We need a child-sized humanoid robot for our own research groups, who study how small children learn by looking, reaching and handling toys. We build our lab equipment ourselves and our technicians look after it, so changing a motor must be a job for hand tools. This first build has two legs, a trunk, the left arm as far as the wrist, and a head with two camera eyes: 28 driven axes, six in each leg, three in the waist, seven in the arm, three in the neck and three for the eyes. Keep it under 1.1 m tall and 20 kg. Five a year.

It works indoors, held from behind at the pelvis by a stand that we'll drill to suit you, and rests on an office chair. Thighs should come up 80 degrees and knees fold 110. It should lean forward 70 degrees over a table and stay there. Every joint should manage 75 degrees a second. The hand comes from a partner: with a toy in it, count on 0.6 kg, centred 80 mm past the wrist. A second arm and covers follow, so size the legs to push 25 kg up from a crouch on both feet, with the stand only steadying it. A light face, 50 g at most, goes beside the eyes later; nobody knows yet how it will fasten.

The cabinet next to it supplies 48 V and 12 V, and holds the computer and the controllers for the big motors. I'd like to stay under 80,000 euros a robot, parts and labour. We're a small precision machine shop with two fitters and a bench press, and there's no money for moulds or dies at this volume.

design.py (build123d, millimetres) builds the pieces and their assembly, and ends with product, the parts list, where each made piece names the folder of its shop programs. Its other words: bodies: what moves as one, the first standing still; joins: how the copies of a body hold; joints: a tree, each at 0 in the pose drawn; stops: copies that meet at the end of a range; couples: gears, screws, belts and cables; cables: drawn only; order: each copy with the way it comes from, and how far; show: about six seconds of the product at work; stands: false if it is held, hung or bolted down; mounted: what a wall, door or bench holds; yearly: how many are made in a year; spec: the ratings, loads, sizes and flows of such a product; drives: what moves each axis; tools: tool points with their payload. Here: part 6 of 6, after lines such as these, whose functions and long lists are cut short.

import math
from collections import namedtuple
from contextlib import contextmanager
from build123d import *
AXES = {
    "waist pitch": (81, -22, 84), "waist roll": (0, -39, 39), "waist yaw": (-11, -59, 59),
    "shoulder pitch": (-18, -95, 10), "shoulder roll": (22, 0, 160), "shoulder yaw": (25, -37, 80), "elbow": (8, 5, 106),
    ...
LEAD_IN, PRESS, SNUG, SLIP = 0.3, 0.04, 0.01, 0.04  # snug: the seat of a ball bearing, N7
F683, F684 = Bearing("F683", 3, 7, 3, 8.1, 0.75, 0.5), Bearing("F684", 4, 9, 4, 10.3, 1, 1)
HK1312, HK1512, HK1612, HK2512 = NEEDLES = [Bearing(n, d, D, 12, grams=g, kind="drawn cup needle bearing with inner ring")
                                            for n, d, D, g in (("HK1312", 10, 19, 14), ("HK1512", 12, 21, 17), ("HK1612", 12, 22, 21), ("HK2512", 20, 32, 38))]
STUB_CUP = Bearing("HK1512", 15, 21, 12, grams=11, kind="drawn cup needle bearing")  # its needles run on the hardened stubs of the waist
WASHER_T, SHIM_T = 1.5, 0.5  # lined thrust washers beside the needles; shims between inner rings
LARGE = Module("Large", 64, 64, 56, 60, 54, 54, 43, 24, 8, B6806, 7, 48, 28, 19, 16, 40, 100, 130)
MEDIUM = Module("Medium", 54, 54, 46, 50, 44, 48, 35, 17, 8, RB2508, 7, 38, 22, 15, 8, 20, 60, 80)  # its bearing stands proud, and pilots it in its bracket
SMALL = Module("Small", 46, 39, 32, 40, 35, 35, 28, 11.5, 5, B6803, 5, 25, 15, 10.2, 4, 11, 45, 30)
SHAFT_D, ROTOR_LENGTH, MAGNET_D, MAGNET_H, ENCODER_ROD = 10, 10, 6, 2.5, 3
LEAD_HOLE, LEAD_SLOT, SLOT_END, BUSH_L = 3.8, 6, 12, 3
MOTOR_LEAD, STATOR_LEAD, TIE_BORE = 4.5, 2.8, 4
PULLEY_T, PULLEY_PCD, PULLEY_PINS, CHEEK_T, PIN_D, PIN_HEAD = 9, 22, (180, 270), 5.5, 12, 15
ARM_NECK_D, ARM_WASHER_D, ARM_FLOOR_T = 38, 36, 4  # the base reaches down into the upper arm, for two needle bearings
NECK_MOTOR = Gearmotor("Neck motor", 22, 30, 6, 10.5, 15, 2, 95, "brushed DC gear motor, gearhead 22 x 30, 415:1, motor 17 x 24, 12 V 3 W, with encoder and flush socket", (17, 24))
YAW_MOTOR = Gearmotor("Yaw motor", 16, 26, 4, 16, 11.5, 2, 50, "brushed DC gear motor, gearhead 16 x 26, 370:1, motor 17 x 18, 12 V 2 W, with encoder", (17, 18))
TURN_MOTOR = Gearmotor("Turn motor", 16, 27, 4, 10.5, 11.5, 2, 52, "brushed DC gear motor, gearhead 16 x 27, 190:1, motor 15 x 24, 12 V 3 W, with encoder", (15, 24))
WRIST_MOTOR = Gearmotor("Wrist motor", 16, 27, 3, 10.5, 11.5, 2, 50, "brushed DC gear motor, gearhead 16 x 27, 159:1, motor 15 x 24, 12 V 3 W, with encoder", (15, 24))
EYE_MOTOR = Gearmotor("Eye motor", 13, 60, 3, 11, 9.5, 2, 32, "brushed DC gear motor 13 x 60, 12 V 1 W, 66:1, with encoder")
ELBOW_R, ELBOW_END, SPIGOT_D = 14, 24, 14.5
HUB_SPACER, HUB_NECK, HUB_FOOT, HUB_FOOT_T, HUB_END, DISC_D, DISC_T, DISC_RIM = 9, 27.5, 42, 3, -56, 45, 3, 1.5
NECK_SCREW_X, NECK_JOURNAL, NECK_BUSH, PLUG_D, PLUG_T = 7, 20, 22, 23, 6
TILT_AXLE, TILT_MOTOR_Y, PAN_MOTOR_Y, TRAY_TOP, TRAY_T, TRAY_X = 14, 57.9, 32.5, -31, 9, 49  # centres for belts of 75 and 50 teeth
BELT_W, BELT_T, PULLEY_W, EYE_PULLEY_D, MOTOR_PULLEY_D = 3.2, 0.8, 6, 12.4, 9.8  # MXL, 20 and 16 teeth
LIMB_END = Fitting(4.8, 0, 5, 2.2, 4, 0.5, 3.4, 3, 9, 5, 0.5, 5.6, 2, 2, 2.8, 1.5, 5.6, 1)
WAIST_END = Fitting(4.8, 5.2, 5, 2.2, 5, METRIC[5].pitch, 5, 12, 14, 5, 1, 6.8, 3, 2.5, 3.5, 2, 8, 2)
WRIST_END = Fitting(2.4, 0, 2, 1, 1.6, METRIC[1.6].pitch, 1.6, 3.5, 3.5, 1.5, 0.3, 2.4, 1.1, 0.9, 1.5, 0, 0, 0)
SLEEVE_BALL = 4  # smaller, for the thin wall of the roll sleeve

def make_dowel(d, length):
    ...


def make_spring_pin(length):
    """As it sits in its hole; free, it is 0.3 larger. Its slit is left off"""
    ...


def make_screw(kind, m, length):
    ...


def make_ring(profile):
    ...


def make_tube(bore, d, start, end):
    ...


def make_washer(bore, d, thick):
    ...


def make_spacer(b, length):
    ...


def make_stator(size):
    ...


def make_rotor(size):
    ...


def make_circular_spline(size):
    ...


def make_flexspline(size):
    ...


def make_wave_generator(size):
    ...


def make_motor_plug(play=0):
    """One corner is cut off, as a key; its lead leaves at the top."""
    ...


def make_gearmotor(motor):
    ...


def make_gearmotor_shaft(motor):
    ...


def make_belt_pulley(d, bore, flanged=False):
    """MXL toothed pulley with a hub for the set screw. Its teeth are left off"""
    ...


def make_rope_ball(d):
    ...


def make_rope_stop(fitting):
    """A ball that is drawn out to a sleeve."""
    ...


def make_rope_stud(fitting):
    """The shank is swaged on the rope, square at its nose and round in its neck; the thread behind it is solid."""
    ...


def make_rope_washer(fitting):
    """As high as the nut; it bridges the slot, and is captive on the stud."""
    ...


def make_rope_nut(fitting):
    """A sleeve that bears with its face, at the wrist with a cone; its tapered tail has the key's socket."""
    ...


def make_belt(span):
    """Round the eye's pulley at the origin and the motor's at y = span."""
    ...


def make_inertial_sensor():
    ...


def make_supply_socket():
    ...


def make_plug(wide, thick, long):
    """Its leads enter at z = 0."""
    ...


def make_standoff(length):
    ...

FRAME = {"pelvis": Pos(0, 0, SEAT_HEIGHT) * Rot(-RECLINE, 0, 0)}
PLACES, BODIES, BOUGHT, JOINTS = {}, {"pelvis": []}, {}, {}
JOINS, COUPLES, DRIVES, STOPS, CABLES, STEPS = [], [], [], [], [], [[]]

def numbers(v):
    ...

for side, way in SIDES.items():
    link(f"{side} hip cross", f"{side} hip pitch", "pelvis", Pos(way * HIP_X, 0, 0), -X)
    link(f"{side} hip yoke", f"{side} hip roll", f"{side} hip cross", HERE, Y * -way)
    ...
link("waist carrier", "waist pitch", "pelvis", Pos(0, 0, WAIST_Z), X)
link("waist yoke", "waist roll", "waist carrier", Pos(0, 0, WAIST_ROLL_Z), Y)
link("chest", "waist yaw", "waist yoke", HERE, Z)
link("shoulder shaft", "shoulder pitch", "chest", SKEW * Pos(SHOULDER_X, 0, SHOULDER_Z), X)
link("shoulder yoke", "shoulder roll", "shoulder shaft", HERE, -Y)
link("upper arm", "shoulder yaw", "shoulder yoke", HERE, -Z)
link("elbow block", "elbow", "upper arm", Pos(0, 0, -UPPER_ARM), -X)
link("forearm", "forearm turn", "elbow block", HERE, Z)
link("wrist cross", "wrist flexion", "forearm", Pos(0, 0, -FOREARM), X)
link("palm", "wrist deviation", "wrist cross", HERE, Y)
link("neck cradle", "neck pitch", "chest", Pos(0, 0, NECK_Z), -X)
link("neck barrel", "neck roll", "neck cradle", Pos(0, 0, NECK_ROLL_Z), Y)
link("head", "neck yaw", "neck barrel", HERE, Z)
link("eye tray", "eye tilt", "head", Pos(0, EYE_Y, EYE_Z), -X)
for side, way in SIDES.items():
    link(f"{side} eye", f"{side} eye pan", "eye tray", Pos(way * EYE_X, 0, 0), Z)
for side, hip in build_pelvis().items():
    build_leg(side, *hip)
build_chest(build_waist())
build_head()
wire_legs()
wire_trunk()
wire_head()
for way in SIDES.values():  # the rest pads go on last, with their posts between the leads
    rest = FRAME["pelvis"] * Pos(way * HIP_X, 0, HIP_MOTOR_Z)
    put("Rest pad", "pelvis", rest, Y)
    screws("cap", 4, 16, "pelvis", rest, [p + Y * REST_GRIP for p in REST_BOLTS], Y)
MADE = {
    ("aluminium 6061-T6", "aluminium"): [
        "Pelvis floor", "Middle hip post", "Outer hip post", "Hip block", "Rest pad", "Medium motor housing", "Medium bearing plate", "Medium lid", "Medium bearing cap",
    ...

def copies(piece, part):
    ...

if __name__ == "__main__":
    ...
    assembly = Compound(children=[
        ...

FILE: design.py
        *copies("Encoder magnet", make_ring([(0, 0), (MAGNET_D, 0), (MAGNET_D, MAGNET_H), (0, MAGNET_H)])),  # Encoder magnet
        *copies("Eye motor", make_gearmotor(EYE_MOTOR)),  # Eye motor
        *copies("Eye motor shaft", make_gearmotor_shaft(EYE_MOTOR)),  # Eye motor shaft
        *copies("Eye pulley", make_belt_pulley(EYE_PULLEY_D, F684.bore)),  # Eye pulley
        *copies("Hardened dowel 3x20", make_dowel(3, 20)),  # Hardened dowel 3x20
        *copies("Hardened dowel 3x8", make_dowel(3, 8)),  # Hardened dowel 3x8
        *copies("Hardened dowel 4x10", make_dowel(4, 10)),  # Hardened dowel 4x10
        *copies("Hardened dowel 4x16", make_dowel(4, 16)),  # Hardened dowel 4x16
        *copies("Hardened dowel 4x20", make_dowel(4, 20)),  # Hardened dowel 4x20
        *copies("Hardened dowel 4x8", make_dowel(4, 8)),  # Hardened dowel 4x8
        *copies("Hardened dowel 5x18", make_dowel(5, 18)),  # Hardened dowel 5x18
        *copies("Inertial sensor", make_inertial_sensor()),  # Inertial sensor
        *copies("Large circular spline", make_circular_spline(LARGE)),  # Large circular spline
        *copies("Large flexspline", make_flexspline(LARGE)),  # Large flexspline
        *copies("Large rotor", make_rotor(LARGE)),  # Large rotor
        *copies("Large stator", make_stator(LARGE)),  # Large stator
        *copies("Large wave generator", make_wave_generator(LARGE)),  # Large wave generator
        *copies("Lead bush", make_tube(3, LEAD_HOLE - 0.1, 0, 8)),  # Lead bush
        *copies("Medium circular spline", make_circular_spline(MEDIUM)),  # Medium circular spline
        *copies("Medium flexspline", make_flexspline(MEDIUM)),  # Medium flexspline
        *copies("Medium rotor", make_rotor(MEDIUM)),  # Medium rotor
        *copies("Medium stator", make_stator(MEDIUM)),  # Medium stator
        *copies("Medium wave generator", make_wave_generator(MEDIUM)),  # Medium wave generator
        *copies("Microphone", make_ring([(0, 0), (6, 0), (6, 5), (0, 5)])),  # Microphone
        *copies("Motor plug", make_motor_plug()),  # Motor plug
        *copies("Motor pulley", make_belt_pulley(MOTOR_PULLEY_D, EYE_MOTOR.shaft, flanged=True)),  # Motor pulley
        *copies("Neck bush", make_tube(NECK_JOURNAL + SLIP, NECK_BUSH + PRESS, 0, CHEEK_T)),  # Neck bush
        *copies("Neck motor", make_gearmotor(NECK_MOTOR)),  # Neck motor
        *copies("Neck motor shaft", make_gearmotor_shaft(NECK_MOTOR)),  # Neck motor shaft
        *copies("Needle cup HK1512", make_tube(STUB_CUP.bore + 0.01, STUB_CUP.od, 0, STUB_CUP.width)),  # Needle cup HK1512
        *copies("Pan belt", make_belt(PAN_MOTOR_Y)),  # Pan belt
        *copies("Rope ball 2.4", make_rope_ball(WRIST_END.ball)),  # Rope ball 2.4
        *copies("Rope ball 4", make_rope_ball(SLEEVE_BALL)),  # Rope ball 4
        *copies("Rope ball 4.8", make_rope_ball(LIMB_END.ball)),  # Rope ball 4.8
        *copies("Rope nut M1.6", make_rope_nut(WRIST_END)),  # Rope nut M1.6
        *copies("Rope nut M4", make_rope_nut(LIMB_END)),  # Rope nut M4
        *copies("Rope nut M5", make_rope_nut(WAIST_END)),  # Rope nut M5
        *copies("Rope stop 4.8x10", make_rope_stop(WAIST_END)),  # Rope stop 4.8x10
        *copies("Rope stud M1.6", make_rope_stud(WRIST_END)),  # Rope stud M1.6
        *copies("Rope stud M4", make_rope_stud(LIMB_END)),  # Rope stud M4
        *copies("Rope stud M5", make_rope_stud(WAIST_END)),  # Rope stud M5
        *copies("Rope washer M4", make_rope_washer(LIMB_END)),  # Rope washer M4
        *copies("Rope washer M5", make_rope_washer(WAIST_END)),  # Rope washer M5
        *copies("Rubber bush", make_tube(MOTOR_LEAD - 0.2, LEAD_SLOT + 0.2, 0, BUSH_L)),  # Rubber bush
        *copies("Sensor plug", make_plug(14.6, 4.2, 6)),  # Sensor plug
        *copies("Set screw M2x3", make_screw("set", 2, 3)),  # Set screw M2x3
        *copies("Set screw M2x4", make_screw("set", 2, 4)),  # Set screw M2x4
        *copies("Set screw M2x5", make_screw("set", 2, 5)),  # Set screw M2x5
        *copies("Set screw M3x5", make_screw("set", 3, 5)),  # Set screw M3x5
        *copies("Set screw M4x8", make_screw("set", 4, 8)),  # Set screw M4x8
        *copies("Shim 10x12", make_washer(10, 12, SHIM_T)),  # Shim 10x12
        *copies("Shim 3x4.5", make_washer(3, 4.5, SHIM_T)),  # Shim 3x4.5
        *copies("Small circular spline", make_circular_spline(SMALL)),  # Small circular spline
        *copies("Small flexspline", make_flexspline(SMALL)),  # Small flexspline
        *copies("Small rotor", make_rotor(SMALL)),  # Small rotor
        *copies("Small stator", make_stator(SMALL)),  # Small stator
        *copies("Small wave generator", make_wave_generator(SMALL)),  # Small wave generator
        *copies("Spacer 10.5x9.6", make_spacer(HK1312, 9.6)),  # Spacer 10.5x9.6
        *copies("Spacer 12.5x38.9", make_spacer(HK1512, 38.9)),  # Spacer 12.5x38.9
        *copies("Spacer 15.5x6.6", make_spacer(STUB_CUP, 6.6)),  # Spacer 15.5x6.6
        *copies("Spacer ring 12x14.5", make_washer(12, SPIGOT_D, HUB_SPACER)),  # Spacer ring 12x14.5
        *copies("Spacer ring 20x25", make_washer(20, 25, WASHER_T)),  # Spacer ring 20x25
        *copies("Spacer ring 25x28", make_washer(25, 28, WASHER_T)),  # Spacer ring 25x28
        *copies("Spring pin 2x10", make_spring_pin(10)),  # Spring pin 2x10
        *copies("Spring pin 2x6", make_spring_pin(6)),  # Spring pin 2x6
        *copies("Spring pin 2x8", make_spring_pin(8)),  # Spring pin 2x8
        *copies("Standoff M2x22", make_standoff(22)),  # Standoff M2x22
        *copies("Standoff M2x9", make_standoff(9)),  # Standoff M2x9
        *copies("Supply socket", make_supply_socket()),  # Supply socket
        *copies("Thrust washer 10x20", make_washer(10, 20, WASHER_T)),  # Thrust washer 10x20
        *copies("Thrust washer 12x24", make_washer(12, 24, WASHER_T)),  # Thrust washer 12x24
        *copies("Thrust washer 12x26", make_washer(12, 26, WASHER_T)),  # Thrust washer 12x26
        *copies("Thrust washer 15x28", make_washer(15, 28, WASHER_T)),  # Thrust washer 15x28
        *copies("Thrust washer 20x36", make_washer(20, ARM_WASHER_D, WASHER_T)),  # Thrust washer 20x36
        *copies("Tilt belt", make_belt(TILT_MOTOR_Y)),  # Tilt belt
        *copies("Turn motor", make_gearmotor(TURN_MOTOR)),  # Turn motor
        *copies("Turn motor shaft", make_gearmotor_shaft(TURN_MOTOR)),  # Turn motor shaft
        *copies("Waist plug", make_plug(19, 8.3, 14)),  # Waist plug
        *copies("Wide washer M4", make_tube(4.3, 12, 0, 1)),  # Wide washer M4
        *copies("Wrist motor", make_gearmotor(WRIST_MOTOR)),  # Wrist motor
        *copies("Wrist motor shaft", make_gearmotor_shaft(WRIST_MOTOR)),  # Wrist motor shaft
        *copies("Yaw motor", make_gearmotor(YAW_MOTOR)),  # Yaw motor
        *copies("Yaw motor shaft", make_gearmotor_shaft(YAW_MOTOR)),  # Yaw motor shaft
    ])

product = {
    "name": "Humanoid robot, bare prototype",
    "yearly": 5,
    "pieces": {**{name: {"folder": name.lower().replace(" ", "_"), "material": material, "finish": finish} for (material, finish), names in MADE.items() for name in names}, **BOUGHT},
    "bodies": BODIES,
    "joins": JOINS,
    "joints": list(JOINTS.values()),  # no joint has a brake: without power the robot sags
    "stops": STOPS,
    "couples": COUPLES,
    "drives": DRIVES,
    "tools": [{"on": "Palm yoke-1", "at": numbers((FRAME["palm"] * Pos(0, 0, -21)).position), "payload_kg": 0.6}],  # the hand, and a toy in it
    # Rails, from the cabinet outside, which holds the mains side and a fuse for each rail. Its stop button cuts 48 V and the motors' 12 V; logic and encoders stay on:
    #   48 V, 30 A, through the cabinet's brushless controllers and the two drive sockets on the pelvis deck. Each of the 19 modules has one hybrid servo lead of 4.5:
    #     3 phases of AWG 22 (2 A rated, 5 A for seconds), and beside them a twisted quad of AWG 30 in a braided screen of its own, for 5 V (0.1 A), its return and
    #     one RS-485 pair. Phases and quad end in a keyed plug each on the encoder board, to whose pads the stator's wires are soldered. No logic line leaves a module:
    #     the board's controller reads the encoder, its field flags and the filtered Hall sensors, and sends them with a checksum 20,000 times a second at 3 Mbit/s,
    #     terminated at both ends. The screen has its own pole in plug, socket and tether. Left leg, left waist and elbow go to the left socket; right leg, waist yaw
    #     and shoulder to the right one; right waist to the waist plug. No module has a brake.
    #   12 V, 5 A, for the gearmotors, 12 V, 0.3 A, for logic, and CAN, from the supply socket between the hips to the three driver boards on the head
    #     (three bridges of 1.2 A each, with shunts); the bus is terminated in the cabinet and in the tether's plug.
    #     Each gearmotor has one 6-core lead (motor, encoder): lowest board neck pitch, roll and yaw; middle board eye tilt and both pans;
    #     top board forearm turn and both wrist motors, through the arm board.
    #   5 V, 0.5 A, from the cabinet's computer through the sensor plug: two cameras, two microphones, the inertial sensor.
    # Zeros: a module's encoder reads its output, absolute within a turn; the six drums of hips and shoulder that can pass a turn count it while logic is on,
    # and start from the seated pose; 48 V stays off until they read it. The gearmotors count, and find their zeros on their stops at low current.
    # Waist plug and sensor plug hang free; the tether that mates with them and with the sockets belongs to the cabinet.
    "cables": CABLES,
    "order": STEPS[0],
    "stands": False,
    "mounted": ["Rest pad-1", "Rest pad-2"],  # in work a stand is screwed to their backs; at rest the robot only lies on a chair
    "show": [
        {"move": {"neck yaw": 35, "neck pitch": -12, "eye tilt": -15, "left eye pan": 20, "right eye pan": 20, "waist yaw": 15}, "seconds": 1.2},
        {"move": {"shoulder pitch": -70, "shoulder roll": 25, "shoulder yaw": 25, "elbow": 70, "forearm turn": 45, "wrist flexion": -35, "wrist deviation": 15}, "seconds": 1.4},
        {"move": {"right knee": 60, "right hip pitch": 25, "right ankle pitch": 25, "left hip roll": 15, "left hip yaw": 25, "left ankle roll": 15, "neck yaw": -10, "left eye pan": -10, "right eye pan": -10}, "seconds": 1.3},
        {"move": {"right knee": 0, "right hip pitch": 0, "right ankle pitch": 0, "right hip roll": 10, "right hip yaw": 20, "right ankle roll": 15, "left knee": 60, "left hip pitch": 25, "left ankle pitch": -25,
                  "waist pitch": -15, "waist roll": 12, "neck roll": -20, "elbow": 20}, "seconds": 1.3},
        {"move": {joint: 0 for joint in AXES}, "seconds": 1.4},
    ],
    "spec": {"grams": 15800, "volts": 48},
}
